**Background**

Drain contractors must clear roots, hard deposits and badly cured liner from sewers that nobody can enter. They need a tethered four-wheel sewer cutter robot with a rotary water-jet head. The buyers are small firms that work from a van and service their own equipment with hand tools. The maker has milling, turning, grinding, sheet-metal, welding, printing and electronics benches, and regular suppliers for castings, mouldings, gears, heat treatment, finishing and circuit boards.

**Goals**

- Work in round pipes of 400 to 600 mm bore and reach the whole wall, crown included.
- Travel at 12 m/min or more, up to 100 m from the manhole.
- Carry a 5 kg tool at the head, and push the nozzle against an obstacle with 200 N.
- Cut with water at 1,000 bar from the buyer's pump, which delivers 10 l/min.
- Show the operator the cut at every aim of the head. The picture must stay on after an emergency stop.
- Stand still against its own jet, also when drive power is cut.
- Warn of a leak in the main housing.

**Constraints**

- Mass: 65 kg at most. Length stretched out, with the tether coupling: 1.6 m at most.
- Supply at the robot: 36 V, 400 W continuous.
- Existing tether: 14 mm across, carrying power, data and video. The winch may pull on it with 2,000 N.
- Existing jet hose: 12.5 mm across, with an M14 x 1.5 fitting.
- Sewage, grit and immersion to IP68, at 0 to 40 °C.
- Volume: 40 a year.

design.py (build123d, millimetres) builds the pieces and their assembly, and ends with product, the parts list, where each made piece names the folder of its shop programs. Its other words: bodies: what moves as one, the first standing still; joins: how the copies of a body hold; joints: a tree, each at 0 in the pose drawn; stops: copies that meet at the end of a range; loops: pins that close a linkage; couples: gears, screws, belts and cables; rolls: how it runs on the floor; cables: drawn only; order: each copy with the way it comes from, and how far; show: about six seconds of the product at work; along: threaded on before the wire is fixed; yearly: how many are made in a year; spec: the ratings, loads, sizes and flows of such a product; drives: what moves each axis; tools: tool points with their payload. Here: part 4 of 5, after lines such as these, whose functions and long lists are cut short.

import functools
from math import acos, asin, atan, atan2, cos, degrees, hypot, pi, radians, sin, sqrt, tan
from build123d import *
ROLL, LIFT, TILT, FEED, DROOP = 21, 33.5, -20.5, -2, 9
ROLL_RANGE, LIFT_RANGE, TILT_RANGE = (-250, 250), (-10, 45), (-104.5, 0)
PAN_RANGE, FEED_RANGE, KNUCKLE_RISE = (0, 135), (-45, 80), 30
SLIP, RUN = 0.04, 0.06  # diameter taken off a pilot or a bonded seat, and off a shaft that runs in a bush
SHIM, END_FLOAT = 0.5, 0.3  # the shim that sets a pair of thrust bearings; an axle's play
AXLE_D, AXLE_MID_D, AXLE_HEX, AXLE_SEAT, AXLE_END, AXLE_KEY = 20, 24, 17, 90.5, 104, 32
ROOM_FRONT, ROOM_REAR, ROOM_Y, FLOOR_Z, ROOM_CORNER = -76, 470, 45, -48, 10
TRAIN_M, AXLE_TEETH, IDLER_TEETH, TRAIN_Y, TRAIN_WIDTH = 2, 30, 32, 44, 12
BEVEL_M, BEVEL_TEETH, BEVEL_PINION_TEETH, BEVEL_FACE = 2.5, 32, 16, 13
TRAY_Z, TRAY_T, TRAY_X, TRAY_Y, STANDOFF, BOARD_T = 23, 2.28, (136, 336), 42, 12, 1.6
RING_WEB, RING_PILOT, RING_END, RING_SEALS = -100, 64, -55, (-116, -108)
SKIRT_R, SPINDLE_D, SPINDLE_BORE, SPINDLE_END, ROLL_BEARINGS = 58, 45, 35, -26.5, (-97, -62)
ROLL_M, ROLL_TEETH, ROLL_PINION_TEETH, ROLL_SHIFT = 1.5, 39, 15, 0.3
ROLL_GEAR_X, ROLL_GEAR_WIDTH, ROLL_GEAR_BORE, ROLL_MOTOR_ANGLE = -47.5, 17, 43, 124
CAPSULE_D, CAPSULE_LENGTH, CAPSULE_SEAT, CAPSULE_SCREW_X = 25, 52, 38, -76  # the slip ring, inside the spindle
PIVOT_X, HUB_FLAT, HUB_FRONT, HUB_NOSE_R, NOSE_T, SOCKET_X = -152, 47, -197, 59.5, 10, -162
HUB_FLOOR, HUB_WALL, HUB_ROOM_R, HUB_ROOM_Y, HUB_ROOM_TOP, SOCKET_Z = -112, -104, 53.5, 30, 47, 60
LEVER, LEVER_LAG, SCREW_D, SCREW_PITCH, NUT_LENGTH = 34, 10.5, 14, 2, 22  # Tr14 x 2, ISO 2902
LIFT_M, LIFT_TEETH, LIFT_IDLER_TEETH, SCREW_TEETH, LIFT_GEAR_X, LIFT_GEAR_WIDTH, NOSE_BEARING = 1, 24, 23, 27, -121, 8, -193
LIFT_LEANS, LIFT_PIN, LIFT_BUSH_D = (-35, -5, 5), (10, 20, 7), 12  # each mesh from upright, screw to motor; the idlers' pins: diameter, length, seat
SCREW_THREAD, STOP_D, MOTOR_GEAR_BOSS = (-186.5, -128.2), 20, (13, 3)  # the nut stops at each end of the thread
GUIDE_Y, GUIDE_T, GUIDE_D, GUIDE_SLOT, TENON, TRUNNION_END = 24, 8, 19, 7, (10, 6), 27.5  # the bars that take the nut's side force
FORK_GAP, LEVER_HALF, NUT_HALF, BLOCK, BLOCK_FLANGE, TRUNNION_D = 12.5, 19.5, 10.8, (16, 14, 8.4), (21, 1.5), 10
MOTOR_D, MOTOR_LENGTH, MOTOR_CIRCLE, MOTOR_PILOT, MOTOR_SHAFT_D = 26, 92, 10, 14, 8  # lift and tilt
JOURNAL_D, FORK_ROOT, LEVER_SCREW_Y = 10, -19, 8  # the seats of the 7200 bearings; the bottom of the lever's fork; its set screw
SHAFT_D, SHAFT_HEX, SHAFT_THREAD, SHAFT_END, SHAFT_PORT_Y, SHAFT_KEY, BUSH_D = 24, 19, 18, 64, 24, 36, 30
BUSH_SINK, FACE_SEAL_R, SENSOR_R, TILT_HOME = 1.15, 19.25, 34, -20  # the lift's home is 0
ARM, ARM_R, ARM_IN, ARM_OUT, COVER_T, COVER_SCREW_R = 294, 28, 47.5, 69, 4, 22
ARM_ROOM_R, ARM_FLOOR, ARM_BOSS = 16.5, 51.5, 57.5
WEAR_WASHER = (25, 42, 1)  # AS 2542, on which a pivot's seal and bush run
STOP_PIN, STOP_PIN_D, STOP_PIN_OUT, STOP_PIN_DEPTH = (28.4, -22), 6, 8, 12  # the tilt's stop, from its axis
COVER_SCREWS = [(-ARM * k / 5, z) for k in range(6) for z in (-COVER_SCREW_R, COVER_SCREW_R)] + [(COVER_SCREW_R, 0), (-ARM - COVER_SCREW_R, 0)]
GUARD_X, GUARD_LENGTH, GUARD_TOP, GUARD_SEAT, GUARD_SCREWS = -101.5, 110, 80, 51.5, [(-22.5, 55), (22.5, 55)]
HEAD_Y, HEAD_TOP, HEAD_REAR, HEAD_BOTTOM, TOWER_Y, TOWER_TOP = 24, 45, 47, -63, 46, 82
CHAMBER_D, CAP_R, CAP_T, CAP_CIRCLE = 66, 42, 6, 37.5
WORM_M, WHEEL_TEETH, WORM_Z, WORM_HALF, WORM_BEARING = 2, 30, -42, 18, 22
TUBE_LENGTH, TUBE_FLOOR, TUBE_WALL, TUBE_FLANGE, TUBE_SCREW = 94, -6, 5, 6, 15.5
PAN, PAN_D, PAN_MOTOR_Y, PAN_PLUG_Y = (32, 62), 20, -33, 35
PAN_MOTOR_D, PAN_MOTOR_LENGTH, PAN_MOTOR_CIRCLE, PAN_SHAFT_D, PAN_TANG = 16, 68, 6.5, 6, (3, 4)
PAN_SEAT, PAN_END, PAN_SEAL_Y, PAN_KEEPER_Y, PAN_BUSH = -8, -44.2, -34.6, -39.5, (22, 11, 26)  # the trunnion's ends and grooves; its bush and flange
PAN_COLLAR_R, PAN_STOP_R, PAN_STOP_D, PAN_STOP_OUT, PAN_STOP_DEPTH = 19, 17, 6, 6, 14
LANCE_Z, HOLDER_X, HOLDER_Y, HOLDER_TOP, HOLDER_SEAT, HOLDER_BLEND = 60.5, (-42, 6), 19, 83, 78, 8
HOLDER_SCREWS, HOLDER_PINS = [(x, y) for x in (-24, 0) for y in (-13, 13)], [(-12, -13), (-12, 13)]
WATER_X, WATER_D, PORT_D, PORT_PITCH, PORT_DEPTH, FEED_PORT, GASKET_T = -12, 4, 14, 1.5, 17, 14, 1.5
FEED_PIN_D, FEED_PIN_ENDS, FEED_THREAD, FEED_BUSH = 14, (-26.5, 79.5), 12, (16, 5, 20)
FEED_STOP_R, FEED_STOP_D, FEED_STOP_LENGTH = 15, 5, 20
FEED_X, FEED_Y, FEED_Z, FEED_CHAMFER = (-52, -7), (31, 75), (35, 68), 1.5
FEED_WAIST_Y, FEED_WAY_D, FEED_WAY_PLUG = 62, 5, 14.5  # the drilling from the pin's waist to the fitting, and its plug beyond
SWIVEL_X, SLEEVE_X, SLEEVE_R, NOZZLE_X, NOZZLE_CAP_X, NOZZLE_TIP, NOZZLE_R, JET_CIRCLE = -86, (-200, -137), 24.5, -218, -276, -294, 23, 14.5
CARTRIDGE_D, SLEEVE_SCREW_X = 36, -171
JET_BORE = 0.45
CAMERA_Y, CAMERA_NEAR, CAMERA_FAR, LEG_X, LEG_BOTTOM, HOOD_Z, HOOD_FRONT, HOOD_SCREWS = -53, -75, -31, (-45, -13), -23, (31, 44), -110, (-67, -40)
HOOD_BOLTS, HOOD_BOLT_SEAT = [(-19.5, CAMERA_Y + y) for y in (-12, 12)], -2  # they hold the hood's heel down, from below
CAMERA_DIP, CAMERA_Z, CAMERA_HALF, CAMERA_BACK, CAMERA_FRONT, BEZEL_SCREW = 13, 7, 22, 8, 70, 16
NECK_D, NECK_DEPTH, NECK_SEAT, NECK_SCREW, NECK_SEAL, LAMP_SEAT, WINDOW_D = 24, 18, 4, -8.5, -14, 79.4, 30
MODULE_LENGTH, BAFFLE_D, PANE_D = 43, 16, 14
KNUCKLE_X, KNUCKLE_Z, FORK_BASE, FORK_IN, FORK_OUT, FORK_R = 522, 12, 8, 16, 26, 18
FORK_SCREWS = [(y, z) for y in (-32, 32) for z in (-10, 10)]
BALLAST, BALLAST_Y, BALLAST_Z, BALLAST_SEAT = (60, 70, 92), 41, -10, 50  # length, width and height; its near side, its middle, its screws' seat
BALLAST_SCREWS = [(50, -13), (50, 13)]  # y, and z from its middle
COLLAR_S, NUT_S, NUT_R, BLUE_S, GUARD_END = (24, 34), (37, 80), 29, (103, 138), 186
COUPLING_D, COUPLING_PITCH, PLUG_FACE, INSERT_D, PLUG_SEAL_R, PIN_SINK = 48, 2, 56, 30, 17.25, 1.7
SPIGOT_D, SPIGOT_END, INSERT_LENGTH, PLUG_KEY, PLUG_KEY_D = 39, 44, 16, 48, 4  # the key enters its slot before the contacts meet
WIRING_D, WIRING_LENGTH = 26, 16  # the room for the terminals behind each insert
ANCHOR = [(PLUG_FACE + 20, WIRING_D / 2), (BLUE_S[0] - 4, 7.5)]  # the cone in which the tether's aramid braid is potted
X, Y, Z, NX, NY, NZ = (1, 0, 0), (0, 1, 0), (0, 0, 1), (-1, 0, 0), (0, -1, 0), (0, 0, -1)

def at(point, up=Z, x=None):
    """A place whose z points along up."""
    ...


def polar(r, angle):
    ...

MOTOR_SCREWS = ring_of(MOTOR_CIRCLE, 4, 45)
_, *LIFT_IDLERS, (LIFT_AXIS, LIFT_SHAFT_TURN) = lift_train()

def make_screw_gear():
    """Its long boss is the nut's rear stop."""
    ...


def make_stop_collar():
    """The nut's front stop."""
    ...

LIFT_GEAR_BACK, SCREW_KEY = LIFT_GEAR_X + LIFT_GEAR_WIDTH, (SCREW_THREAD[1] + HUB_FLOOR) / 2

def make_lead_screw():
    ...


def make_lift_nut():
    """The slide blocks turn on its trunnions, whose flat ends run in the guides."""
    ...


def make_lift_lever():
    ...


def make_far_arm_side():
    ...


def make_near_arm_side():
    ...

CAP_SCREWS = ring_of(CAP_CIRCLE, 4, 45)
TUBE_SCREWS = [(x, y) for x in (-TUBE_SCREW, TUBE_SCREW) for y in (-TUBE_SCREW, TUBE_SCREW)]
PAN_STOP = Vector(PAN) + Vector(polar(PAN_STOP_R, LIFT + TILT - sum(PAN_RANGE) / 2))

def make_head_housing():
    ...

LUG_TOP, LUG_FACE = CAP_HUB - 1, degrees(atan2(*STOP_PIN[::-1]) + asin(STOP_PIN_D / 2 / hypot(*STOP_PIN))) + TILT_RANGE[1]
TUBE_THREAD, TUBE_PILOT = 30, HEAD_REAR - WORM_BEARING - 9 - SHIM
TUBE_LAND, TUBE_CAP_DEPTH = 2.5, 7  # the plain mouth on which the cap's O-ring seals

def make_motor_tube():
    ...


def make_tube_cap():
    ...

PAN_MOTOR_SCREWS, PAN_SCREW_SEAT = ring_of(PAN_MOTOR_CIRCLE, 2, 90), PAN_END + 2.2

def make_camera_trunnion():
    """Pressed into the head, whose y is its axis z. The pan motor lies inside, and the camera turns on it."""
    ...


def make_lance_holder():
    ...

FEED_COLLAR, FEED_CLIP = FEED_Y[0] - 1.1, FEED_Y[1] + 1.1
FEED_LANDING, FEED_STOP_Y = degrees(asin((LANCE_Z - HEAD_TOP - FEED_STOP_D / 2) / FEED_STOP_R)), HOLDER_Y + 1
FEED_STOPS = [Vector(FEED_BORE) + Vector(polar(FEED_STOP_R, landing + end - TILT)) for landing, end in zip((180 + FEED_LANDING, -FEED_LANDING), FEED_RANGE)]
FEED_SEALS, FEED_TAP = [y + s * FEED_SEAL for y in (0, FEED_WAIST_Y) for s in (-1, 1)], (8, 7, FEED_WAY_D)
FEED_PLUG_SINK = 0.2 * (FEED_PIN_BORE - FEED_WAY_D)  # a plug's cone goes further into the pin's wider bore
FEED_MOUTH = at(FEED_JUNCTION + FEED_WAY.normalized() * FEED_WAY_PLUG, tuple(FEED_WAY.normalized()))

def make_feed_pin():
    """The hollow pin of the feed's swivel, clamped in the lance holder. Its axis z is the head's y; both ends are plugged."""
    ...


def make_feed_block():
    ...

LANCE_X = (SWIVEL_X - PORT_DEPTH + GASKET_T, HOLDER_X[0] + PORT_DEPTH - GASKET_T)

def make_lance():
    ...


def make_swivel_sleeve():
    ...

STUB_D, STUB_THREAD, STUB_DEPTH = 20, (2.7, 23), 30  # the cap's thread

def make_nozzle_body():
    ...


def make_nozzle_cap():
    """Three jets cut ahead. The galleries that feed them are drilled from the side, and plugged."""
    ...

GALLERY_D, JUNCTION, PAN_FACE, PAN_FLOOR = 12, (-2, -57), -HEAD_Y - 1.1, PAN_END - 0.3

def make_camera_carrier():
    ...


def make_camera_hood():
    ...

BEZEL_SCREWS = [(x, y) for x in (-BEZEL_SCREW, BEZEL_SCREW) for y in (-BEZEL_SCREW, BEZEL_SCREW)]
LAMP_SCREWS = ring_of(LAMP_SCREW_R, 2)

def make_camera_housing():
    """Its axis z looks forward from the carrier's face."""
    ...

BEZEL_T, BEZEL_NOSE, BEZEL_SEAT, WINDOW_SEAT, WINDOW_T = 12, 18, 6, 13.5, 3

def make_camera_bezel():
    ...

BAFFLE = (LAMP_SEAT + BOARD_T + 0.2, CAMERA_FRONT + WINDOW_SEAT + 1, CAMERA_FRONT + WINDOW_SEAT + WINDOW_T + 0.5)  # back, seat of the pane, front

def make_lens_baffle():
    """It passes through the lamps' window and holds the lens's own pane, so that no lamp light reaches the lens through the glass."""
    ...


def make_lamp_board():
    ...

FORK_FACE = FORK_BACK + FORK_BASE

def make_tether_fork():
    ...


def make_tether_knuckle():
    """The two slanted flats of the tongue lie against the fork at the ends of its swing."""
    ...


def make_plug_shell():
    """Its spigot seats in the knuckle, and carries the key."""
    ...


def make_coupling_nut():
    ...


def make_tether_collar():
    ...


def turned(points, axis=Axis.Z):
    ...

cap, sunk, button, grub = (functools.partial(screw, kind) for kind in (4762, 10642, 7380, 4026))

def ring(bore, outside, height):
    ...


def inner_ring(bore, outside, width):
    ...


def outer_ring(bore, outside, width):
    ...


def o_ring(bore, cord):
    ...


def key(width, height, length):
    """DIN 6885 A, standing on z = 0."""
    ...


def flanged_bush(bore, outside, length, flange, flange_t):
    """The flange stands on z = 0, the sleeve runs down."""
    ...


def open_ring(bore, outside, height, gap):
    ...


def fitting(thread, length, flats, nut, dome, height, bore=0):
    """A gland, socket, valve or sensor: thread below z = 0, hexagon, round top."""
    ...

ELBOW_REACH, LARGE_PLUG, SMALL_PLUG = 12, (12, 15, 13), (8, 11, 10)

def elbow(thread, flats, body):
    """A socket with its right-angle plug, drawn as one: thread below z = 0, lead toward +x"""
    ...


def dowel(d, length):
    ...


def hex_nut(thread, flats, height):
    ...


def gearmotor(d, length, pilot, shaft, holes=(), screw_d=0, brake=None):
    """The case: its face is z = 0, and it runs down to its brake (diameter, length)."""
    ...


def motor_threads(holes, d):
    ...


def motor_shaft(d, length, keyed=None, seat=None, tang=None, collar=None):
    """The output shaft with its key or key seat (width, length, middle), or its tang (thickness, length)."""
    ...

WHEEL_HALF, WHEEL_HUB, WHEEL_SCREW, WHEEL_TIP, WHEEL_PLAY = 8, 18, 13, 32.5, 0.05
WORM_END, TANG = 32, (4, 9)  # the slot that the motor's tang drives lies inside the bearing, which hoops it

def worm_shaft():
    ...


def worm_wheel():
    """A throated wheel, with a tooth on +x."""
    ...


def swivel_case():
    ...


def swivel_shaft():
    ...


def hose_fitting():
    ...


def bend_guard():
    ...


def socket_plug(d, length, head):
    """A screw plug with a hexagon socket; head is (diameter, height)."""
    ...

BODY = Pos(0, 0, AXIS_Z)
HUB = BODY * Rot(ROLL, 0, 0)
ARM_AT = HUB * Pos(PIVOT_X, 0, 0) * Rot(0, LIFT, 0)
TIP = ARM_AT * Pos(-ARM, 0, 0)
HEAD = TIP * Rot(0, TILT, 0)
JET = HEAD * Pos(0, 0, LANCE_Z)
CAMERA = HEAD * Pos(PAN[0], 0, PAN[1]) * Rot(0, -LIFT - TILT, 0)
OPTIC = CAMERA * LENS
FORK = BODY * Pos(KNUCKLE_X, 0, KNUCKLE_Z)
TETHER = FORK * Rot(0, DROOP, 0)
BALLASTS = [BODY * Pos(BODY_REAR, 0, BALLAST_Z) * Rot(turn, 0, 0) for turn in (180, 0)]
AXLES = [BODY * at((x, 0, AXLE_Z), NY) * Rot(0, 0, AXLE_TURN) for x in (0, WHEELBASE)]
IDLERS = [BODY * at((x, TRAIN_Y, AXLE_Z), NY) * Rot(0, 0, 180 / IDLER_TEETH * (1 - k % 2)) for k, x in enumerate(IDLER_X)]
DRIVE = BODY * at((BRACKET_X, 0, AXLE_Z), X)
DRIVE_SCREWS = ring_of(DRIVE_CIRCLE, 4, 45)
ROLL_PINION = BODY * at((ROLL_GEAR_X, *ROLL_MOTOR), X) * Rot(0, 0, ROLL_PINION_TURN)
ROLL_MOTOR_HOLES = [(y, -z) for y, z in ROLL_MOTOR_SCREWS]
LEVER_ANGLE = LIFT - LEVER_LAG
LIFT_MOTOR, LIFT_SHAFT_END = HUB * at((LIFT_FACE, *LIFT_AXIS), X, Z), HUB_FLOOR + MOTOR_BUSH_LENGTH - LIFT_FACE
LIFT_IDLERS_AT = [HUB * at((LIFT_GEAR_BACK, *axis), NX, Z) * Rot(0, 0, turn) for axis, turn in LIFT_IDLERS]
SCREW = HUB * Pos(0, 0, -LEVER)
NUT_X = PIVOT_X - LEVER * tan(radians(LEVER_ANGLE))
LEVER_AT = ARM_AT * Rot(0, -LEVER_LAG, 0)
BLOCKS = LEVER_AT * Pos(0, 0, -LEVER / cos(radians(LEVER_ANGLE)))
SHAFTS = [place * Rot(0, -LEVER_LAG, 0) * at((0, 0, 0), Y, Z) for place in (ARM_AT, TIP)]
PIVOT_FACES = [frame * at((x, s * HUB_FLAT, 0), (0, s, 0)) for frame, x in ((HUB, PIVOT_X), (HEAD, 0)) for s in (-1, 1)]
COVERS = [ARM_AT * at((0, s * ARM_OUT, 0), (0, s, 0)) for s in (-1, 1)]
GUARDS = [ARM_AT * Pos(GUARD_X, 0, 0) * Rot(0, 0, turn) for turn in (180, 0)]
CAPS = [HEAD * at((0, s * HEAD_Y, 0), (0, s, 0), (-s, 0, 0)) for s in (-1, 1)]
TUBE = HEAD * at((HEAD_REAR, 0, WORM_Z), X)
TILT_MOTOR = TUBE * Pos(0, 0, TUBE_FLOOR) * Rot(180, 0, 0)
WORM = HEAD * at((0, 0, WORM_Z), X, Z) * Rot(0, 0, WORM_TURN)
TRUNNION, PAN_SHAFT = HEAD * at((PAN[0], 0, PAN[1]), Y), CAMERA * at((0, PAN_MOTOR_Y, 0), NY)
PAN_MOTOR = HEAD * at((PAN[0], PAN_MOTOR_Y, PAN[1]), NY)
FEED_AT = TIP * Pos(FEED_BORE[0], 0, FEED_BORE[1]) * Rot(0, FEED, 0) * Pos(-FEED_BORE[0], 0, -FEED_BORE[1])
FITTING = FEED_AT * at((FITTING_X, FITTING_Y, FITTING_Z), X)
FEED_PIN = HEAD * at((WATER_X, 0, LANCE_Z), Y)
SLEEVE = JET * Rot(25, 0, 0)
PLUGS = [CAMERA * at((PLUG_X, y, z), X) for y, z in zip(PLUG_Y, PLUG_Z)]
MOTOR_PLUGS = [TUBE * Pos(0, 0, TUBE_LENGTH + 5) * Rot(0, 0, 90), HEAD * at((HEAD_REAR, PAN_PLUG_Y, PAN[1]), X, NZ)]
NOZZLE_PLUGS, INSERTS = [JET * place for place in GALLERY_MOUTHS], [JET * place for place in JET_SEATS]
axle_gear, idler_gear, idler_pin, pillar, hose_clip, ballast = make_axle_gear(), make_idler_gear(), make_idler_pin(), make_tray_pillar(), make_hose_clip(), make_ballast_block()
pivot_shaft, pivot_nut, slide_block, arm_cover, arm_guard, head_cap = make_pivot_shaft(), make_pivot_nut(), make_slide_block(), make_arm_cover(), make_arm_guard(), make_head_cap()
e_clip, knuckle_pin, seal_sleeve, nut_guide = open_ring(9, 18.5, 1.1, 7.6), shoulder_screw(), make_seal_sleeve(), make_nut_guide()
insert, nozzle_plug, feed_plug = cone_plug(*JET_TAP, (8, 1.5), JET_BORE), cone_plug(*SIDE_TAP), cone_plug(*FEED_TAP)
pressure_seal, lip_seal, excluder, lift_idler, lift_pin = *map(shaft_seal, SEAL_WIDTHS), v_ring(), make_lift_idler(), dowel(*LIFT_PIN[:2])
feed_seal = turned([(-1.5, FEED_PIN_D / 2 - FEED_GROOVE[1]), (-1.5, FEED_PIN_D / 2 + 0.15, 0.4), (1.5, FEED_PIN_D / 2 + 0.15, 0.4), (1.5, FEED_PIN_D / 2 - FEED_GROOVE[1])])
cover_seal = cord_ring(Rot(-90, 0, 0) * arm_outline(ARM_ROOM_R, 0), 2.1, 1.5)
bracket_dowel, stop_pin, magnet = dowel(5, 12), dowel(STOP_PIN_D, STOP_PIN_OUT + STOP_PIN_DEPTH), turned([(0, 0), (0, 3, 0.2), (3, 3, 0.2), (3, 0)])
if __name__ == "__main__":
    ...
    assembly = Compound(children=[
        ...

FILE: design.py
        *[HUB * at((HUB_FLOOR + LIFT_PIN[2], *axis), NX) * lift_pin for axis, _ in LIFT_IDLERS],  # Lift idler pin
        *[place * lift_idler for place in LIFT_IDLERS_AT],  # Lift idler
        *[place * Rot(180, 0, 0) * flanged_bush(LIFT_PIN[0] + RUN, LIFT_BUSH_D, LIFT_GEAR_WIDTH, 18, 0.9) for place in LIFT_IDLERS_AT],  # Lift idler bush
        SCREW * make_lead_screw(),  # Lead screw-1
        SCREW * Pos(SCREW_KEY, 0, 3.2) * key(3, 3, 14),  # Screw key-1
        SCREW * at((LIFT_GEAR_BACK, 0, 0), NX, Z) * make_screw_gear(),  # Screw gear-1
        SCREW * at((NOSE_BEARING, 0, 0), X) * make_stop_collar(),  # Stop collar-1
        *[SCREW * Pos(0, s * GUIDE_Y, 0) * nut_guide for s in (-1, 1)],  # Nut guide
        *[SCREW * at((x, 0, 0), X) * outer_ring(10, 30, 9) for x in (HUB_FLOOR, NOSE_BEARING - 9)],  # Thrust bearing outer
        *[SCREW * at((x, 0, 0), X) * inner_ring(10, 30, 9) for x in (HUB_FLOOR, NOSE_BEARING - 9)],  # Thrust bearing inner
        SCREW * at((NOSE_BEARING - 9, 0, 0), NX) * ring(22, 29.9, SHIM),  # Bearing shim-1
        SCREW * at((NUT_X, 0, 0), Y) * make_lift_nut(),  # Lift nut-1
        *[BLOCKS * at((0, s * (NUT_HALF + 0.1), 0), (0, s, 0)) * slide_block for s in (-1, 1)],  # Slide block
        LEVER_AT * make_lift_lever(),  # Lift lever-1
        LEVER_AT * at((-SHAFT_D / 2 - 5.98, LEVER_SCREW_Y, 0), NX) * grub(5, 6),  # Set screw-5
        *[place * pivot_shaft for place in SHAFTS],  # Pivot shaft
        *[place * at((SHAFT_D / 2 - 3.5, 0, 0), X, Z) * key(6, 6, SHAFT_KEY) for place in SHAFTS],  # Pivot key
        *[SHAFTS[0] * at((5, 0, s * SHAFT_PORT_Y), X) * ring(3.5, 7.2, 6.3) for s in (-1, 1)],  # Port grommet
        *[place * Pos(0, 0, -BUSH_SINK) * flanged_bush(SHAFT_D, BUSH_D, 15.5, 32.5, 1.5) for place in PIVOT_FACES],  # Pivot bush
        *[place * Pos(0, 0, -0.25) * o_ring(36, 2.5) for place in PIVOT_FACES],  # Pivot seal
        *[ARM_AT * at((x, s * ARM_BOSS, 0), (0, s, 0)) * pivot_nut for s in (-1, 1) for x in (0, -ARM)],  # Pivot nut
        HUB * at((PIVOT_X - SENSOR_R, HUB_FLAT - 3, 0), Y) * magnet,  # Home magnet-1
        CAPS[0] * Pos(*polar(SENSOR_R, TILT_HOME), LUG_TOP - 3) * magnet,  # Home magnet-2

        ARM_AT * make_near_arm_side(),  # Near arm side-1
        ARM_AT * make_far_arm_side(),  # Far arm side-1
        *[ARM_AT * at((x, s * ARM_IN, 0), (0, s, 0)) * ring(*WEAR_WASHER) for s in (-1, 1) for x in (0, -ARM)],  # Wear washer
        *[TIP * at((STOP_PIN[0], s * (ARM_IN - STOP_PIN_OUT), STOP_PIN[1]), (0, s, 0)) * stop_pin for s in (-1, 1)],  # Tilt stop
        *[place * arm_cover for place in COVERS],  # Arm cover
        *[place * Pos(0, 0, -0.4) * cover_seal for place in COVERS],  # Cover seal
        *[place * Pos(x, y, COVER_T) * sunk(3, 8) for place in COVERS for x, y in COVER_SCREWS],  # Cover screw
        *[place * arm_guard for place in GUARDS],  # Arm guard
        *[place * Pos(x, y, GUARD_SEAT) * cap(5, 30) for place in GUARDS for x, y in GUARD_SCREWS],  # Guard screw
        ARM_AT * at((-SENSOR_R, ARM_FLOOR, 0), Y) * fitting(8, 3.9, 10, 3, 7, 6),  # Lift sensor-1
        TIP * at((SENSOR_R, -ARM_FLOOR, 0), NY) * fitting(8, 3.9, 10, 3, 7, 6),  # Tilt sensor-1

        HEAD * make_head_housing(),  # Head housing-1
        *[place * head_cap for place in CAPS],  # Head cap
        *[place * Pos(0, 0, -2.2) * o_ring(63.6, 1.5) for place in CAPS],  # Cap seal
        *[place * Pos(x, y, CAP_T) * sunk(4, 12) for place in CAPS for x, y in CAP_SCREWS],  # Cap screw
        SHAFTS[1] * worm_wheel(),  # Worm wheel-1
        SHAFTS[1] * at((0, SHAFT_D / 2 + 5.98, WHEEL_SCREW), Y) * grub(5, 6),  # Set screw-6
        WORM * worm_shaft(),  # Worm-1
        *[WORM * Pos(0, 0, z) * outer_ring(10, 30, 9) for z in (-WORM_BEARING - 9, WORM_BEARING)],  # Thrust bearing outer
        *[WORM * Pos(0, 0, z) * inner_ring(10, 30, 9) for z in (-WORM_BEARING - 9, WORM_BEARING)],  # Thrust bearing inner
        WORM * Pos(0, 0, WORM_BEARING + 9) * ring(22, 29.9, SHIM),  # Bearing shim-2
        TUBE * make_motor_tube(),  # Motor tube-1
        TUBE * Pos(0, 0, 0.4) * o_ring(33, 1.5),  # Tube seal-1
        *[TUBE * Pos(x, y, TUBE_FLANGE) * cap(4, 12) for x, y in TUBE_SCREWS],  # Tube screw
        TILT_MOTOR * gearmotor(MOTOR_D, MOTOR_LENGTH, MOTOR_PILOT - SLIP, 8, MOTOR_SCREWS, 3),  # Tilt motor-1
        WORM * Pos(0, 0, HEAD_REAR + TUBE_FLOOR) * Rot(180, 0, 0) * motor_shaft(8, HEAD_REAR + TUBE_FLOOR - WORM_END + TANG[1] - 0.5, tang=(TANG[0] - RUN, TANG[1] + 0.5)),  # Tilt motor shaft-1
        *[TILT_MOTOR * Pos(x, y, TUBE_WALL) * cap(3, 10) for x, y in MOTOR_SCREWS],  # Tilt motor screw
        TUBE * Pos(0, 0, TUBE_LENGTH) * make_tube_cap(),  # Tube cap-1
        TUBE * Pos(0, 0, TUBE_LENGTH - 1.4) * o_ring(28, 1.5),  # Tube cap seal-1
        *[place * elbow(*SMALL_PLUG) for place in MOTOR_PLUGS],  # Motor connector

        CAMERA * at((0, PAN_FACE, 0), Y) * flanged_bush(PAN_D, *PAN_BUSH, 1),  # Pan bush-1
        HEAD * at((PAN_STOP.X, PAN_STOP_DEPTH - HEAD_Y, PAN_STOP.Y), NY) * dowel(PAN_STOP_D, PAN_STOP_DEPTH + PAN_STOP_OUT),  # Pan stop-1
        TRUNNION * make_camera_trunnion(),  # Camera trunnion-1
        TRUNNION * Pos(0, 0, PAN_SEAL_Y) * o_ring(17.6, 1.5),  # Trunnion seal-1
        PAN_MOTOR * gearmotor(PAN_MOTOR_D, PAN_MOTOR_LENGTH, 0, PAN_SHAFT_D, PAN_MOTOR_SCREWS, 2),  # Pan motor-1
        PAN_SHAFT * motor_shaft(PAN_SHAFT_D, PAN_MOTOR_Y - PAN_FLOOR + PAN_TANG[1] - 0.3, tang=(PAN_TANG[0] - RUN, PAN_TANG[1])),  # Pan motor shaft-1
        *[PAN_MOTOR * Pos(x, y, PAN_MOTOR_Y - PAN_SCREW_SEAT) * cap(2, 12) for x, y in PAN_MOTOR_SCREWS],  # Pan motor screw
        HEAD * at((PAN[0], TOWER_Y, PAN[1]), Y) * socket_plug(18, 6, (22, 3)),  # Tower plug-1
        CAMERA * make_camera_carrier(),  # Camera carrier-1
        CAMERA * at((0, PAN_KEEPER_Y, LEG_BOTTOM + 4), NZ) * cap(3, 10),  # Keeper screw-1
        CAMERA * at((*JUNCTION, LEG_BOTTOM + 4), NZ) * socket_plug(GALLERY_D, 4, (16, 2)),  # Gallery plug-1
        PLUGS[0] * elbow(*LARGE_PLUG),  # Camera connector-1
        PLUGS[1] * elbow(*SMALL_PLUG),  # Pan connector-1
        PLUGS[2] * elbow(*SMALL_PLUG),  # Tilt connector-1
        CAMERA * make_camera_hood(),  # Camera hood-1
        CAMERA * Pos(HOOD_SCREWS[1], CAMERA_Y, HOOD_Z[1] - 6.5) * cap(3, 12),  # Hood screw-1
        *[CAMERA * at((x, y, HOOD_BOLT_SEAT), NZ) * cap(4, 40) for x, y in HOOD_BOLTS],  # Hood bolt
        OPTIC * make_camera_housing(),  # Camera housing-1

        OPTIC * Pos(0, 0, NECK_SEAL) * o_ring(21.6, 1.5),  # Neck seal-1
        OPTIC * at((-NECK_D / 2 - 4.7, 0, NECK_SCREW), NX) * grub(4, 6),  # Small set screw-1
        HUB * Pos(CAPSULE_SCREW_X, 0, CAPSULE_D / 2 + 5.99) * grub(4, 6),  # Small set screw-2
        OPTIC * turned([(LAMP_SEAT - MODULE_LENGTH, 0), (LAMP_SEAT - MODULE_LENGTH, 9.5), (LAMP_SEAT - 0.2, 9.5), (LAMP_SEAT - 0.2, 6), (BAFFLE[1] - 0.5, 6, 0.8), (BAFFLE[1] - 0.5, 0)]),  # Camera module-1
        OPTIC * Pos(0, 0, LAMP_SEAT) * make_lamp_board(),  # Lamp board-1
        *[OPTIC * Pos(x, y, LAMP_SEAT + BOARD_T) * cap(2, 5) for x, y in LAMP_SCREWS],  # Lamp screw
        OPTIC * Pos(0, 0, CAMERA_FRONT) * make_camera_bezel(),  # Camera bezel-1
        OPTIC * Pos(0, 0, CAMERA_FRONT + 0.4) * o_ring(36, 1.5),  # Bezel seal-1
        OPTIC * Pos(0, 0, CAMERA_FRONT + WINDOW_SEAT) * ring(BAFFLE_D + 0.1, WINDOW_D, WINDOW_T),  # Window-1
        OPTIC * make_lens_baffle(),  # Lens baffle-1
        OPTIC * Pos(0, 0, BAFFLE[1]) * turned([(0, 0), (0, PANE_D / 2), (2, PANE_D / 2), (2, 0)]),  # Lens pane-1
        *[OPTIC * Pos(x, y, CAMERA_FRONT + BEZEL_SEAT) * cap(3, 12) for x, y in BEZEL_SCREWS],  # Bezel screw

        HEAD * make_lance_holder(),  # Lance holder-1
        *[HEAD * Pos(x, y, HOLDER_SEAT) * cap(4, 40) for x, y in HOLDER_SCREWS],  # Holder screw
        FEED_AT * make_feed_block(),  # Feed block-1
        *[FEED_AT * at((stop.X, FEED_STOP_Y, stop.Y), Y) * ring(FEED_STOP_D - 2, FEED_STOP_D, FEED_STOP_LENGTH) for stop in FEED_STOPS],  # Feed stop
        FEED_PIN * make_feed_pin(),  # Feed pin-1
        *[FEED_PIN * Pos(0, 0, y) * feed_seal for y in FEED_SEALS],  # Feed seal
        *[FEED_PIN * at((0, 0, y), up) * Pos(0, 0, -FEED_PLUG_SINK) * feed_plug for y, up in zip(FEED_PIN_ENDS, (NZ, Z))],  # Feed plug
        FEED_AT * FEED_MOUTH * feed_plug,  # Feed plug-3
        *[FEED_PIN * at((0, 0, y), up) * flanged_bush(FEED_PIN_D, *FEED_BUSH, 1) for y, up in zip(FEED_Y, (NZ, Z))],  # Feed bush
        FEED_PIN * at((0, 0, -HOLDER_Y), NZ) * hex_nut(FEED_THREAD, 18, 6),  # Feed nut-1
        FEED_PIN * Pos(0, 0, FEED_CLIP + 0.05) * open_ring(FEED_PIN_D - 0.6, 18, 1, 3),  # Feed circlip-1
        FITTING * hose_fitting(),  # Hose fitting-1
        *[place * ring(6.2, 12, GASKET_T) for place in (FITTING * Pos(0, 0, -FEED_PORT), JET * at((LANCE_X[1], 0, 0), X), JET * at((LANCE_X[0], 0, 0), NX), JET * at((NOZZLE_X - PORT_DEPTH, 0, 0), X))],  # Port washer
        JET * make_lance(),  # Lance-1
        JET * at((HOLDER_X[0], 0, 0), NX) * hex_nut(PORT_D, 21, 12.8),  # Lance nut-1
        JET * swivel_case(),  # Swivel-1
        JET * swivel_shaft(),  # Swivel shaft-1
        SLEEVE * make_swivel_sleeve(),  # Swivel sleeve-1
        SLEEVE * at((SLEEVE_SCREW_X, 0, -CARTRIDGE_D / 2 - 6), NZ) * grub(5, 6),  # Set screw-7
        JET * make_nozzle_body(),  # Nozzle body-1
        JET * at((NOZZLE_CAP_X + STUB_DEPTH, 0, 0), NX) * ring(6.2, 12, GASKET_T),  # Port washer-5
        JET * make_nozzle_cap(),  # Nozzle cap-1
        *[place * insert for place in INSERTS],  # Nozzle insert
        *[place * nozzle_plug for place in NOZZLE_PLUGS],  # Nozzle plug

        BODY * at((ROOM_REAR, 0, KNUCKLE_Z), NX) * fitting(16, 8, 19, 3.5, 21, 25, 9.5),  # Tether gland-1
        FORK * make_tether_fork(),  # Tether fork-1
        *[FORK * at((FORK_FACE, y, z), X) * cap(6, 16) for y, z in FORK_SCREWS],  # Fork screw
        *[place * ballast for place in BALLASTS],  # Ballast block
        *[place * at((BALLAST_SEAT, y, z), X) * cap(6, 60) for place in BALLASTS for y, z in BALLAST_SCREWS],  # Ballast screw
        TETHER * make_tether_knuckle(),  # Tether knuckle-1
        *[TETHER * at((0, s * (FORK_OUT - 4), 0), (0, s, 0)) * knuckle_pin for s in (-1, 1)],  # Knuckle pin
        TETHER * at((SPIGOT_END, 0, 0), NX) * ring(4, INSERT_D - RUN, INSERT_LENGTH),  # Tether socket-1
        TETHER * at((SPIGOT_END - INSERT_LENGTH, 0, 0), NX) * ring(8.1, WIRING_D, WIRING_LENGTH),  # Socket potting-1
        TETHER * at((SPIGOT_END, 0, 0), X) * ring(4, INSERT_D - RUN, INSERT_LENGTH),  # Tether plug-1
        TETHER * make_plug_shell(),  # Plug shell-1
        TETHER * Pos(PLUG_KEY, 0, SPIGOT_D / 2 - 3.5) * dowel(PLUG_KEY_D, 6),  # Plug key-1
        TETHER * at((SPIGOT_END + 0.4, 0, 0), X) * o_ring(33, 1.5),  # Plug seal-1
        TETHER * turned([(ANCHOR[0][0], 7.05), *ANCHOR, (ANCHOR[1][0], 7.05)], Axis.X),  # Tether anchor-1
        TETHER * make_coupling_nut(),  # Coupling nut-1
        TETHER * make_tether_collar(),  # Tether collar-1
        TETHER * bend_guard(),  # Bend guard-1
    ])


# ================================================================ product
def spot(place, x=0, y=0, z=0):
    return [round(v, 3) for v in (place * Pos(x, y, z)).position]


def way(place, direction):
    return [round(v, 6) for v in (place * Pos(*direction)).position - place.position]


def n(name, first=1, last=None):
    """The copies of a piece, from first to last."""
    return [f"{name}-{k}" for k in range(first, (last or first) + 1)]


def one(*names):
    return [name if name[-1].isdigit() else f"{name}-1" for name in names]


def thread(male, d, pitch, start, end, axis=Z, through=(0, 0, 0)):
    ends = [list(Vector(through) + Vector(axis) * v) for v in (start, end)]
    return {"male": male, "d": d, "pitch": pitch, "from": ends[0], "to": ends[1]}


STAINLESS, ALUMINIUM, GEAR_STEEL, BRONZE = "stainless steel 304", "aluminium 6061-T6", "case-hardening steel 16MnCr5", "phosphor bronze"
SATIN, BLUE = "#d6d6d3 anodised aluminium", "#2f74c8 anodised aluminium"
MADE = {
    (STAINLESS, "stainless steel"): ["Lower body", "Upper shell", "Bearing spacer", "Gear spacer", "Hose clip", "Axle carrier", "Axle", "Wheel hub", "Roll ring", "Roll hub", "Roll nut",
                                     "Pivot shaft", "Pivot nut", "Camera trunnion", "Tether fork", "Ballast block", "Tether knuckle", "Plug shell", "Coupling nut"],
    # The pressure parts are hardened and tempered to 32 HRC, 750 MPa yield; idler pins and seal sleeves to 50 HRC.
    ("stainless steel 420", "stainless steel"): ["Idler pin", "Seal sleeve", "Lance holder", "Feed pin", "Feed block", "Lance", "Nozzle body", "Nozzle cap"],
    (ALUMINIUM, SATIN): ["Outer rim", "Inner rim", "Nose cover", "Near arm side", "Far arm side", "Arm cover", "Arm guard", "Head housing", "Head cap", "Camera carrier", "Camera hood",
                         "Camera housing", "Camera bezel"],
    (ALUMINIUM, "aluminium"): ["Motor bracket", "Tray pillar", "Roll carrier", "Roll motor plate", "Lift motor plate"],
    (ALUMINIUM, BLUE): ["Service cover", "Tether collar"],
    (ALUMINIUM, "#5a2ea6 anodised aluminium"): ["Swivel sleeve"],
    (ALUMINIUM, "#3a3a38 anodised aluminium"): ["Motor tube", "Tube cap", "Lens baffle"],
    ("aluminium 5052-H32", "aluminium"): ["Tray"],
    (GEAR_STEEL, "steel"): ["Axle gear", "Idler gear", "Roll gear", "Roll pinion", "Motor gear", "Lift idler", "Screw gear"],
    ("alloy steel 42CrMo4", "steel"): ["Lead screw", "Stop collar", "Nut guide", "Lift lever"],  # bought hardened and tempered, 750 MPa yield
    (BRONZE, "bronze"): ["Lift nut", "Slide block"],
    ("acetal (POM)", "white plastic"): ["Axle guard"],
    ("foam", "#0f56b8 plastic"): ["Tyre"],  # microcellular polyurethane, 0.55 g/cm3
    ("FR4", "green"): ["Controller board", "Converter board", "Lamp board"],
}
PLANNED_THREADS = {
    "Roll hub": [thread(True, SPINDLE_D, 1.5, RING_END + 0.5, ROLL_GEAR_X, X)], "Roll nut": [thread(False, SPINDLE_D, 1.5, 0, 7)],
    "Pivot shaft": [thread(True, SHAFT_THREAD, 1, s * (ARM_BOSS + 0.5), s * SHAFT_END) for s in (1, -1)], "Pivot nut": [thread(False, SHAFT_THREAD, 1, 0, 6)],
    "Lead screw": [thread(True, SCREW_D, SCREW_PITCH, *SCREW_THREAD, X)], "Lift nut": [thread(False, SCREW_D, SCREW_PITCH, -NUT_LENGTH / 2, NUT_LENGTH / 2, X)],
    "Motor tube": [thread(False, TUBE_THREAD, 1, TUBE_LENGTH - TUBE_LAND, TUBE_LENGTH - 8)], "Tube cap": [thread(True, TUBE_THREAD, 1, -TUBE_CAP_DEPTH, -TUBE_LAND)],
    "Lance": [thread(True, PORT_D, PORT_PITCH, LANCE_X[0] + 3, LANCE_X[1] - 3, X)],
    "Feed pin": [thread(True, FEED_THREAD, 1, FEED_PIN_ENDS[0], -HOLDER_Y - 1)],
    "Lance holder": [thread(False, PORT_D, PORT_PITCH, HOLDER_X[0], HOLDER_X[0] + PORT_DEPTH - 3, X, (0, 0, LANCE_Z))],
    "Nozzle body": [thread(False, STUB_D, PORT_PITCH, NOZZLE_CAP_X, NOZZLE_CAP_X + STUB_THREAD[1] + 1, X)],
    "Nozzle cap": [thread(True, STUB_D, PORT_PITCH, NOZZLE_CAP_X + STUB_THREAD[0], NOZZLE_CAP_X + STUB_THREAD[1], X)],
    "Tether knuckle": [thread(True, COUPLING_D, COUPLING_PITCH, COLLAR_S[1] + 4, PLUG_FACE, X)], "Coupling nut": [thread(False, COUPLING_D, COUPLING_PITCH, NUT_S[0], PLUG_FACE + 1, X)],
    "Plug shell": [thread(True, 24, 1.5, BLUE_S[0] + 3, BLUE_S[0] + 10, X)], "Tether collar": [thread(False, 24, 1.5, BLUE_S[0], BLUE_S[0] + 11, X)],
}
# Screws are A4-70. They, the set screws and the round nuts are fitted with medium thread lock.
SCREWS = {
    "ISO4762 M2x5": ["Lamp screw"], "ISO4762 M2x12": ["Pan motor screw"], "ISO4762 M3x6": ["Service screw"], "ISO4762 M3x10": ["Board screw", "Tilt motor screw"], "ISO4762 M3x12": ["Bezel screw", "Hood screw"],
    "ISO4762 M4x12": ["Tube screw"], "ISO4762 M4x16": ["Lift plate screw"], "ISO4762 M4x40": ["Holder screw", "Hood bolt"], "ISO4762 M5x12": ["Shell screw"], "ISO4762 M5x16": ["Carrier screw", "Plate screw"],
    "ISO4762 M5x30": ["Shell end screw", "Guard screw"], "ISO4762 M6x16": ["Fork screw"], "ISO4762 M6x60": ["Ballast screw"], "ISO4762 M6x80": ["Tray screw"], "ISO7380 M4x8": ["Clip screw"], "ISO7380 M8x16": ["Hub screw with thread lock"],
    "ISO10642 M3x8": ["Cover screw"], "ISO10642 M3x10": ["Lift motor screw"], "ISO10642 M4x12": ["Roll motor screw", "Cap screw"], "ISO10642 M4x16": ["Nose screw"], "ISO10642 M5x12": ["Rim screw"],
    "ISO10642 M5x20": ["Wheel screw"], "ISO10642 M5x25": ["Drive motor screw"], "ISO10642 M6x35": ["Ring screw"], "ISO4026 M4x6": ["Small set screw"], "ISO4026 M5x6": ["Set screw"],
    "ISO4032 M14x1.5": ["Lance nut"], "ISO4035 M12x1": ["Feed nut"], "ISO2338 5x12": ["Bracket dowel"], "ISO2338 6x20": ["Tilt stop", "Pan stop"], "ISO2338 4x6": ["Plug key"],
    "ISO 8752 spring pin 5 x 20": ["Feed stop"], "DIN6799 9": ["Idler clip"], "STANDOFF M3x12": ["Standoff"],
    "DIN 9021 washer 8.4 x 24 x 2": ["Hub washer"],
}
# O-rings are 70 Shore A; they are drawn round, as they are before they are squeezed.
SEALS = {
    "O-ring cord 2, spliced": ["Shell seal"], "O-ring cord 1.5, spliced": ["Nose seal", "Cover seal"], "ORING 33x1.5": ["Service seal", "Tube seal", "Plug seal"], "ORING 45.6x1.5": ["Carrier seal"],
    "ORING 61x2": ["Ring seal"], "ORING 118.2x2.6": ["Roll seal"], "ORING 36x2.5": ["Pivot seal"], "ORING 63.6x1.5": ["Cap seal"], "ORING 28x1.5": ["Tube cap seal"], "ORING 17.6x1.5": ["Trunnion seal"],
    "ORING 21.6x1.5": ["Neck seal"], "ORING 36x1.5": ["Bezel seal"], "ORING 15x1.5": ["Pin seal"], "ORING 7x1.5": ["Screw seal"], "ORING 19.4x1.5": ["Sleeve seal"],
    "pressure lip seal BABSL 25 x 35 x 6, 10 bar": ["Pressure seal"], "DIN 3760 lip seal 25 x 35 x 7, with stainless spring": ["Lip seal"], "V-ring seal V-35S": ["V-ring"],
    "sleeve grommet 3.5 x 7": ["Port grommet"], "swivel seal 14 x 11.6 x 3, 90 Shore A with PEEK back-up ring, 1000 bar": ["Feed seal"],
}


def bought(what, names, material="steel", finish=None, grams=(), threads=()):
    """A bought part, or the parts of one unit; threads belong to the first."""
    return {name: {"bought": what, "material": material, "finish": finish or material, **({"grams": grams[k]} if grams else {}), **({"threads": list(threads)} if threads and not k else {})} for k, name in enumerate(names)}


def screwed_in(what, name, d, pitch, length, material="stainless steel", finish=None):
    return bought(what, [name], material, finish, threads=[thread(True, d, pitch, 0, -length)])


PORT_THREAD = PORT_DEPTH - GASKET_T - 3
PIECES = {
    **{name: {"folder": name.lower().replace(" ", "_"), "material": material, "finish": finish, **({"threads": PLANNED_THREADS[name]} if name in PLANNED_THREADS else {})}
       for (material, finish), names in MADE.items() for name in names},
    **{name: {"bought": size, "material": "stainless steel 316", "finish": "stainless steel"} for size, names in SCREWS.items() for name in names},
    **{name: {"bought": size, "material": "rubber NBR", "finish": "black rubber"} for size, names in SEALS.items() for name in names},
    **bought("brushless planetary gear motor 52 mm 36 V 180 W 81:1 30 N m, with drive electronics, Hall encoder and 0.1 N m spring-applied brake", ["Drive motor", "Drive motor shaft"], grams=(1930, 50), threads=motor_threads(DRIVE_SCREWS, 5)),
    **bought("DC planetary gear motor 42 mm 36 V 60 W 441:1 22 N m, 33 peak, with hardened shaft, 0.4 N m brake and multi-turn encoder", ["Roll motor", "Roll motor shaft"], grams=(980, 30), threads=motor_threads(ROLL_MOTOR_HOLES, 4)),
    **bought("DC planetary gear motor 26 mm 36 V 60 W 62:1 4.5 N m, 6.2 peak, with encoder and side lead", ["Lift motor", "Lift motor shaft"], grams=(280, 12), threads=motor_threads(MOTOR_SCREWS, 3)),
    **bought("DC planetary gear motor 26 mm 36 V 60 W 103:1 4.5 N m, 6.2 peak, with encoder", ["Tilt motor", "Tilt motor shaft"], grams=(280, 12), threads=motor_threads(MOTOR_SCREWS, 3)),
    **bought("DC planetary gear motor 16 mm 36 V 3 W 794:1 0.8 N m, with encoder and 1.2 N m slip clutch", ["Pan motor", "Pan motor shaft"], grams=(65, 5), threads=motor_threads(PAN_MOTOR_SCREWS, 2)),
    **bought("capsule slip ring 25 x 52, 24 ways of 3 A, 60 V, gold on gold, one pair for video", ["Slip ring", "Slip ring rotor"], "aluminium", "black plastic", grams=(70, 10)),
    **bought("bevel gear, module 2.5, 32 teeth, hardened, bore 24 with keyway", ["Bevel gear"], threads=[thread(False, 5, 0.8, AXLE_MID_D / 2, 18, Y, (0, 0, 35))]),
    **bought("bevel pinion, module 2.5, 16 teeth, hardened, bore 12 with keyway", ["Bevel pinion"], threads=[thread(False, 5, 0.8, 6, 13, Y, (0, 0, 48.5))]),
    **bought("worm shaft, module 2, one start, hardened and ground, of a matched 30:1 set with 42 centres that holds 70 N m at rest", ["Worm"]),
    **bought("throated bronze worm wheel, module 2, 30 teeth, bore 24 with keyway, of that set", ["Worm wheel"], "bronze", threads=[thread(False, 5, 0.8, SHAFT_D / 2, 18, Y, (0, 0, WHEEL_SCREW))]),
    **bought("BEARING 6004", ["Axle bearing outer", "Axle bearing inner"]),
    **bought("BEARING 6201", ["Drive bearing outer", "Drive bearing inner"]),
    **bought("DIN 988 shims 22 x 32, pack of 4 mm", ["Bracket shim"]), **bought("DIN 988 shims 12 x 18, pack of 2 mm, chosen to set the mesh", ["Pinion shim"]),
    **bought("DIN 988 shim 22 x 30 x 0.5, chosen to set the play", ["Bearing shim"]),
    **bought("drawn cup needle bearing HK1010, 10 x 14 x 10", ["Pinion bearing"]),
    **bought("thin-section ball bearing 61809, 45 x 58 x 7", ["Roll bearing outer", "Roll bearing inner"]),
    **{name: {**piece, "flexible": True} for name, piece in bought("PTFE slipper ring 116 x 119 x 3 of a rotary seal", ["Roll slipper"], "PTFE", "black plastic").items()},
    **bought("hardened stainless thrust washer AS 2542, 25 x 42 x 1", ["Wear washer"], "stainless steel 420", "stainless steel"),
    **bought("angular contact ball bearing 7200, 10 x 30 x 9", ["Thrust bearing outer", "Thrust bearing inner"]),
    **bought("flanged bronze bush 12 x 16 x 12", ["Idler bush"], "bronze"), **bought("flanged bronze bush 10 x 12 x 9", ["Lift idler bush"], "bronze"),
    **bought("ISO 8734 hardened dowel pin 10 x 20", ["Lift idler pin"]), **bought("ISO 2795 sintered bronze bush 8 x 12 x 8", ["Lift motor bush"], "bronze"),
    **bought("flanged bronze bush 24 x 30 x 17", ["Pivot bush"], "bronze"),
    **bought("flanged bronze bush 20 x 22 x 12", ["Pan bush"], "bronze"), **bought("flanged bronze bush 14 x 16 x 6", ["Feed bush"], "bronze"),
    **bought("DIN 6885 A key 6 x 6 x 20", ["Axle key"]), **bought("DIN 6885 A key 6 x 6 x 36", ["Pivot key"]),
    **bought("DIN 6885 A key 6 x 4 x 16", ["Roll key"]), **bought("DIN 6885 A key 3 x 3 x 14", ["Screw key"]), **bought("DIN 6885 A key 4 x 4 x 22", ["Drive key"]),
    **bought("DIN 471 circlip 43 x 1.75", ["Roll circlip"], "spring steel", "blackened steel"), **bought("DIN 471 circlip 14 x 1, stainless", ["Feed circlip"], "stainless steel"),
    **bought("MAGNET 6x3", ["Home magnet"]),
    **bought("copper sealing washer 6.2 x 12 x 1.5", ["Port washer"], "copper"),
    **screwed_in("gas fill valve M8 with cap and sealing ring", "Fill valve", 8, 1.25, 9), **screwed_in("sealing screw M4 x 8", "Vent screw", 4, 0.7, 8),
    **screwed_in("sealing screw M3 x 10", "Keeper screw", 3, 0.5, 10),
    **screwed_in("sealed screw plug M18 x 1", "Tower plug", 18, 1, 6), **screwed_in("sealed screw plug M12 x 1", "Gallery plug", GALLERY_D, 1, 4),
    **{name: screwed_in("Hall home sensor M8 x 1, 12 V, with sealing ring and three-pole plug", name, 8, 1, 3.9)[name] for name in ("Lift sensor", "Tilt sensor")},
    **screwed_in("keyed hybrid connector M16 x 1.5, 19 pins, 60 V 3 A, IP68", "Hub connector", 16, 1.5, 10), **screwed_in("right-angle hybrid connector M12 x 1, 17 pins, 60 V 3 A, IP68", "Camera connector", 12, 1, 6),
    **screwed_in("right-angle connector M8 x 1, 6 pins, 60 V, IP68", "Pan connector", 8, 1, 6), **screwed_in("right-angle hybrid connector M8 x 1, 6 pins, 60 V 3 A, IP68, brass", "Tilt connector", 8, 1, 6, "brass", "copper"),
    **screwed_in("right-angle hybrid connector M8 x 1, 6 pins, 60 V 3 A, IP68", "Motor connector", 8, 1, 6), **screwed_in("cable gland M16 x 1.5, IP68", "Tether gland", 16, 1.5, 8),
    **screwed_in(f"sapphire nozzle insert M6 with cone seat, orifice {JET_BORE}, 1000 bar", "Nozzle insert", 6, 1, 5.5),
    **screwed_in("cone-seat plug M5, 1000 bar", "Nozzle plug", 5, 0.8, 4.3), **screwed_in("cone-seat plug M8, 1000 bar", "Feed plug", 8, 1.25, 5.1),
    **bought("low-head shoulder screw 8 x 8, M6, with thread lock", ["Knuckle pin"], "stainless steel", threads=[thread(True, 6, 1, -7.9, -15.4)]),
    **bought("crimped hose fitting M14 x 1.5, DN6, 1000 bar", ["Hose fitting"], "stainless steel", threads=[thread(True, PORT_D, PORT_PITCH, 4.5 - FEED_PORT, 2)]),
    **bought("jet swivel cartridge 36 mm, 1000 bar, with gap seal and eddy-current brake", ["Swivel", "Swivel shaft"], "stainless steel", grams=(500, 80), threads=[thread(False, PORT_D, PORT_PITCH, SWIVEL_X, SWIVEL_X - PORT_DEPTH + 3, X)]),
    **bought("bullet camera module 19 mm, 12 V 1.5 W, 68 degree lens", ["Camera module"], "aluminium", "black plastic", grams=(25,)),
    **bought("toughened glass ring 30 x 16 x 3", ["Window"], "glass", "clear"), **bought("sapphire window 14 x 2", ["Lens pane"], "glass", "clear"),
    **bought("socket insert 30 mm, 12 pins, 20 A", ["Tether socket"], "PBT-GF30", "black plastic"), **bought("plug insert 30 mm, 12 pins, 20 A", ["Tether plug"], "PBT-GF30", "black plastic"),
    **bought("corrugated bend guard 14 x 64", ["Bend guard"], "stainless steel"), **bought("epoxy potting compound", ["Tether anchor", "Socket potting"], "resin", "black plastic"),
}
PIECES["Swivel shaft"]["threads"] = [thread(True, PORT_D, PORT_PITCH, NOZZLE_X - PORT_THREAD, NOZZLE_X + 2, X)]


def axle_set(k):
    both = [f"{name}-{w}" for name in ("Axle bearing inner", "Seal sleeve", "Sleeve seal", "V-ring", "Wheel hub", "Hub washer", "Hub screw with thread lock", "Inner rim", "Tyre", "Outer rim") for w in (2 * k - 1, 2 * k)]
    return both + n("Axle", k) + n("Axle key", k, 2 * k - 1) + n("Axle gear", k) + n("Set screw", k) + n("Rim screw", 6 * k - 5, 6 * k) + n("Wheel screw", 6 * k - 5, 6 * k)


BODIES = {
    "frame": one("Lower body"),
    "front axle": axle_set(1) + one("Axle guard"),
    "rear axle": axle_set(2) + one("Bevel gear", "Gear spacer", "Set screw-3"),
    **{f"idler {k}": n("Idler gear", k) + n("Idler bush", k) for k in range(1, 6)},
    "drive pinion": one("Drive motor shaft", "Drive key", "Drive bearing inner", "Pinion shim", "Bevel pinion", "Set screw-4"),
    "roll pinion": one("Roll motor shaft", "Roll pinion"),
    "hub": one("Roll hub", "Bearing spacer", "Roll nut", "Roll gear", "Roll circlip", "Nose cover", "Nose seal", "Hub connector", "Lift motor", "Home magnet", "Bearing shim") + n("Roll bearing inner", 1, 2)
    + one("Slip ring", "Small set screw-2", "Lift motor plate", "Lift motor bush") + n("Lift plate screw", 1, 2) + n("Lift idler pin", 1, 2)
    + n("Roll key", 1, 2) + n("Nut guide", 1, 2) + n("Nose screw", 1, 6) + n("Lift motor screw", 1, 4) + n("Thrust bearing outer", 1, 2) + n("Pivot bush", 1, 2) + n("Pivot seal", 1, 2),
    "lift pinion": one("Lift motor shaft", "Motor gear"),
    **{f"lift idler {k}": n("Lift idler", k) + n("Lift idler bush", k) for k in (1, 2)},
    "lead screw": one("Lead screw", "Screw key", "Screw gear", "Stop collar") + n("Thrust bearing inner", 1, 2),
    "lift nut": one("Lift nut"),
    "near block": one("Slide block-1"),
    "far block": one("Slide block-2"),
    "arm": one("Near arm side", "Far arm side", "Lift lever", "Set screw-5", "Worm wheel", "Set screw-6", "Lift sensor", "Tilt sensor") + n("Pivot shaft", 1, 2) + n("Pivot key", 1, 2) + n("Pivot nut", 1, 4)
    + n("Wear washer", 1, 4) + n("Tilt stop", 1, 2) + n("Port grommet", 1, 2) + n("Arm cover", 1, 2) + n("Cover seal", 1, 2) + n("Cover screw", 1, 28) + n("Arm guard", 1, 2) + n("Guard screw", 1, 4),
    "head": one("Head housing", "Home magnet-2", "Motor tube", "Tube seal", "Tilt motor", "Tube cap", "Tube cap seal", "Camera trunnion", "Trunnion seal", "Pan stop", "Pan motor", "Tower plug",
                "Bearing shim-2", "Lance holder", "Feed pin", "Feed nut", "Feed circlip", "Lance", "Lance nut", "Swivel", "Swivel sleeve", "Set screw-7")
    + n("Head cap", 1, 2) + n("Cap seal", 1, 2) + n("Cap screw", 1, 8) + n("Pivot bush", 3, 4) + n("Pivot seal", 3, 4) + n("Thrust bearing outer", 3, 4) + n("Tube screw", 1, 4)
    + n("Tilt motor screw", 1, 4) + n("Motor connector", 1, 2) + n("Holder screw", 1, 4) + n("Feed seal", 1, 4) + n("Feed plug", 1, 2) + n("Port washer", 2, 3) + n("Pan motor screw", 1, 2),
    "feed": one("Feed block", "Feed plug-3", "Hose fitting", "Port washer") + n("Feed bush", 1, 2) + n("Feed stop", 1, 2),
    "worm": one("Worm", "Tilt motor shaft") + n("Thrust bearing inner", 3, 4),
    "camera": one("Pan bush", "Keeper screw", "Pan motor shaft", "Camera carrier", "Gallery plug", "Camera connector", "Pan connector", "Tilt connector", "Camera hood", "Hood screw", "Camera housing", "Neck seal",
                  "Camera module", "Lamp board", "Camera bezel", "Bezel seal", "Window", "Lens baffle", "Lens pane", "Small set screw") + n("Hood bolt", 1, 2) + n("Bezel screw", 1, 4) + n("Lamp screw", 1, 2),
    "nozzle": one("Swivel shaft", "Port washer-4", "Port washer-5", "Nozzle body", "Nozzle cap") + n("Nozzle insert", 1, 3) + n("Nozzle plug", 1, 3),
    "tether": one("Tether knuckle", "Tether socket", "Socket potting", "Tether plug", "Plug shell", "Plug key", "Plug seal", "Tether anchor", "Coupling nut", "Tether collar", "Bend guard") + n("Knuckle pin", 1, 2),
}


def hinge(name, on, moves, place, axis, **more):
    return {"name": name, "type": "hinge", "on": on, "moves": moves, "at": spot(place), "axis": way(place, axis), **more}


def slide(name, on, place, axis, span):
    return {"name": name, "type": "slide", "on": on, "moves": name, "at": spot(place), "axis": way(place, axis), "range": span}


def from_pose(span, pose):
    return [v - pose for v in span]


LEVER_ENDS = [radians(v - LEVER_LAG) for v in LIFT_RANGE]
NUT_TRAVEL = sorted(PIVOT_X - LEVER * tan(a) - NUT_X for a in LEVER_ENDS)
BLOCK_TRAVEL = [v - LEVER / cos(radians(LEVER_ANGLE)) for v in (LEVER, LEVER / cos(LEVER_ENDS[1]))]
JOINTS = [
    hinge("front axle", "frame", "front axle", AXLES[0], Z),
    hinge("rear axle", "frame", "rear axle", AXLES[1], Z),
    *[hinge(f"idler {k}", "frame", f"idler {k}", place, Z) for k, place in enumerate(IDLERS, 1)],
    hinge("drive pinion", "frame", "drive pinion", DRIVE, Z),
    hinge("arm roll", "frame", "hub", HUB * Pos(ROLL_BEARINGS[0], 0, 0), X, range=from_pose(ROLL_RANGE, ROLL)),
    hinge("roll pinion", "frame", "roll pinion", ROLL_PINION, Z),
    hinge("lift", "hub", "arm", ARM_AT, Y, range=from_pose(LIFT_RANGE, LIFT)),
    hinge("lift pinion", "hub", "lift pinion", LIFT_MOTOR, Z),
    *[hinge(f"lift idler {k}", "hub", f"lift idler {k}", place * Pos(0, 0, LIFT_GEAR_WIDTH / 2), NZ) for k, place in enumerate(LIFT_IDLERS_AT, 1)],
    hinge("lead screw", "hub", "lead screw", SCREW * Pos(NUT_X, 0, 0), X),
    slide("lift nut", "hub", SCREW * Pos(NUT_X, 0, 0), X, NUT_TRAVEL),
    *[slide(name, "arm", BLOCKS * Pos(0, s * (FORK_GAP + BLOCK[2] / 2), 0), NZ, BLOCK_TRAVEL) for name, s in (("near block", -1), ("far block", 1))],
    hinge("tilt", "arm", "head", HEAD, Y, range=from_pose(TILT_RANGE, TILT)),
    hinge("worm", "head", "worm", WORM, Z),
    hinge("feed", "head", "feed", FEED_PIN * Pos(0, 0, FEED_WAIST_Y), Z, range=from_pose(FEED_RANGE, FEED), holds_by=one("Feed seal-3", "Feed block")),  # the hose leads it
    hinge("pan", "head", "camera", CAMERA, Y, range=list(PAN_RANGE)),
    hinge("nozzle", "head", "nozzle", JET * Pos(SLEEVE_X[0], 0, 0), X, holds_by="load"),
    hinge("knuckle", "frame", "tether", TETHER, NY, range=[0, DROOP + KNUCKLE_RISE]),
]
STOPS = [
    *[{"joint": "lift nut", "at": place, "between": one("Lift nut", stop)} for place, stop in zip(NUT_TRAVEL, ("Stop collar", "Screw gear"))],
    *[{"joint": "tilt", "at": angle, "between": one("Head cap", "Tilt stop")} for angle in from_pose(TILT_RANGE, TILT)],
    *[{"joint": "feed", "at": angle, "between": one(f"Feed stop-{k}", "Head housing")} for k, angle in enumerate(from_pose(FEED_RANGE, FEED), 1)],
    *[{"joint": "pan", "at": angle, "between": one("Camera carrier", "Pan stop")} for angle in PAN_RANGE],
    *[{"joint": "knuckle", "at": angle, "between": one("Tether knuckle", "Tether fork")} for angle in (0, DROOP + KNUCKLE_RISE)],
]
COUPLES = [
    {"follows": "drive pinion", "drive": "rear axle", "ratio": BEVEL_TEETH / BEVEL_PINION_TEETH, "between": one("Bevel pinion", "Bevel gear")},
    {"follows": "idler 5", "drive": "rear axle", "ratio": -AXLE_TEETH / IDLER_TEETH, "between": one("Idler gear-5", "Axle gear-2")},
    *[{"follows": f"idler {k}", "drive": f"idler {k + 1}", "ratio": -1, "between": n("Idler gear", k, k + 1)} for k in (4, 3, 2, 1)],
    {"follows": "front axle", "drive": "idler 1", "ratio": -IDLER_TEETH / AXLE_TEETH, "between": one("Axle gear", "Idler gear")},
    {"follows": "roll pinion", "drive": "arm roll", "ratio": -ROLL_TEETH / ROLL_PINION_TEETH, "between": one("Roll pinion", "Roll gear")},
    {"follows": "lead screw", "drive": "lift nut", "ratio": -360 / SCREW_PITCH, "between": one("Lead screw", "Lift nut")},
    {"follows": "lift idler 1", "drive": "lead screw", "ratio": -SCREW_TEETH / LIFT_IDLER_TEETH, "between": one("Lift idler-1", "Screw gear")},
    {"follows": "lift idler 2", "drive": "lift idler 1", "ratio": -1, "between": n("Lift idler", 1, 2)},
    {"follows": "lift pinion", "drive": "lift idler 2", "ratio": -LIFT_IDLER_TEETH / LIFT_TEETH, "between": one("Motor gear", "Lift idler-2")},
    {"follows": "worm", "drive": "tilt", "ratio": -WHEEL_TEETH, "between": one("Worm", "Worm wheel")},
]
# Bushes, dowels and lip seals are drawn at their nominal size, and are sold oversize for a press fit
# Standoffs are self-clinching. Magnets, windows, wear washers and connector inserts are potted in epoxy.
# The keyed roll and lift gears, and the nut's guides, are fitted with retaining compound, so that they can't work loose.
ARM_SIDES = one("Near arm side", "Far arm side")
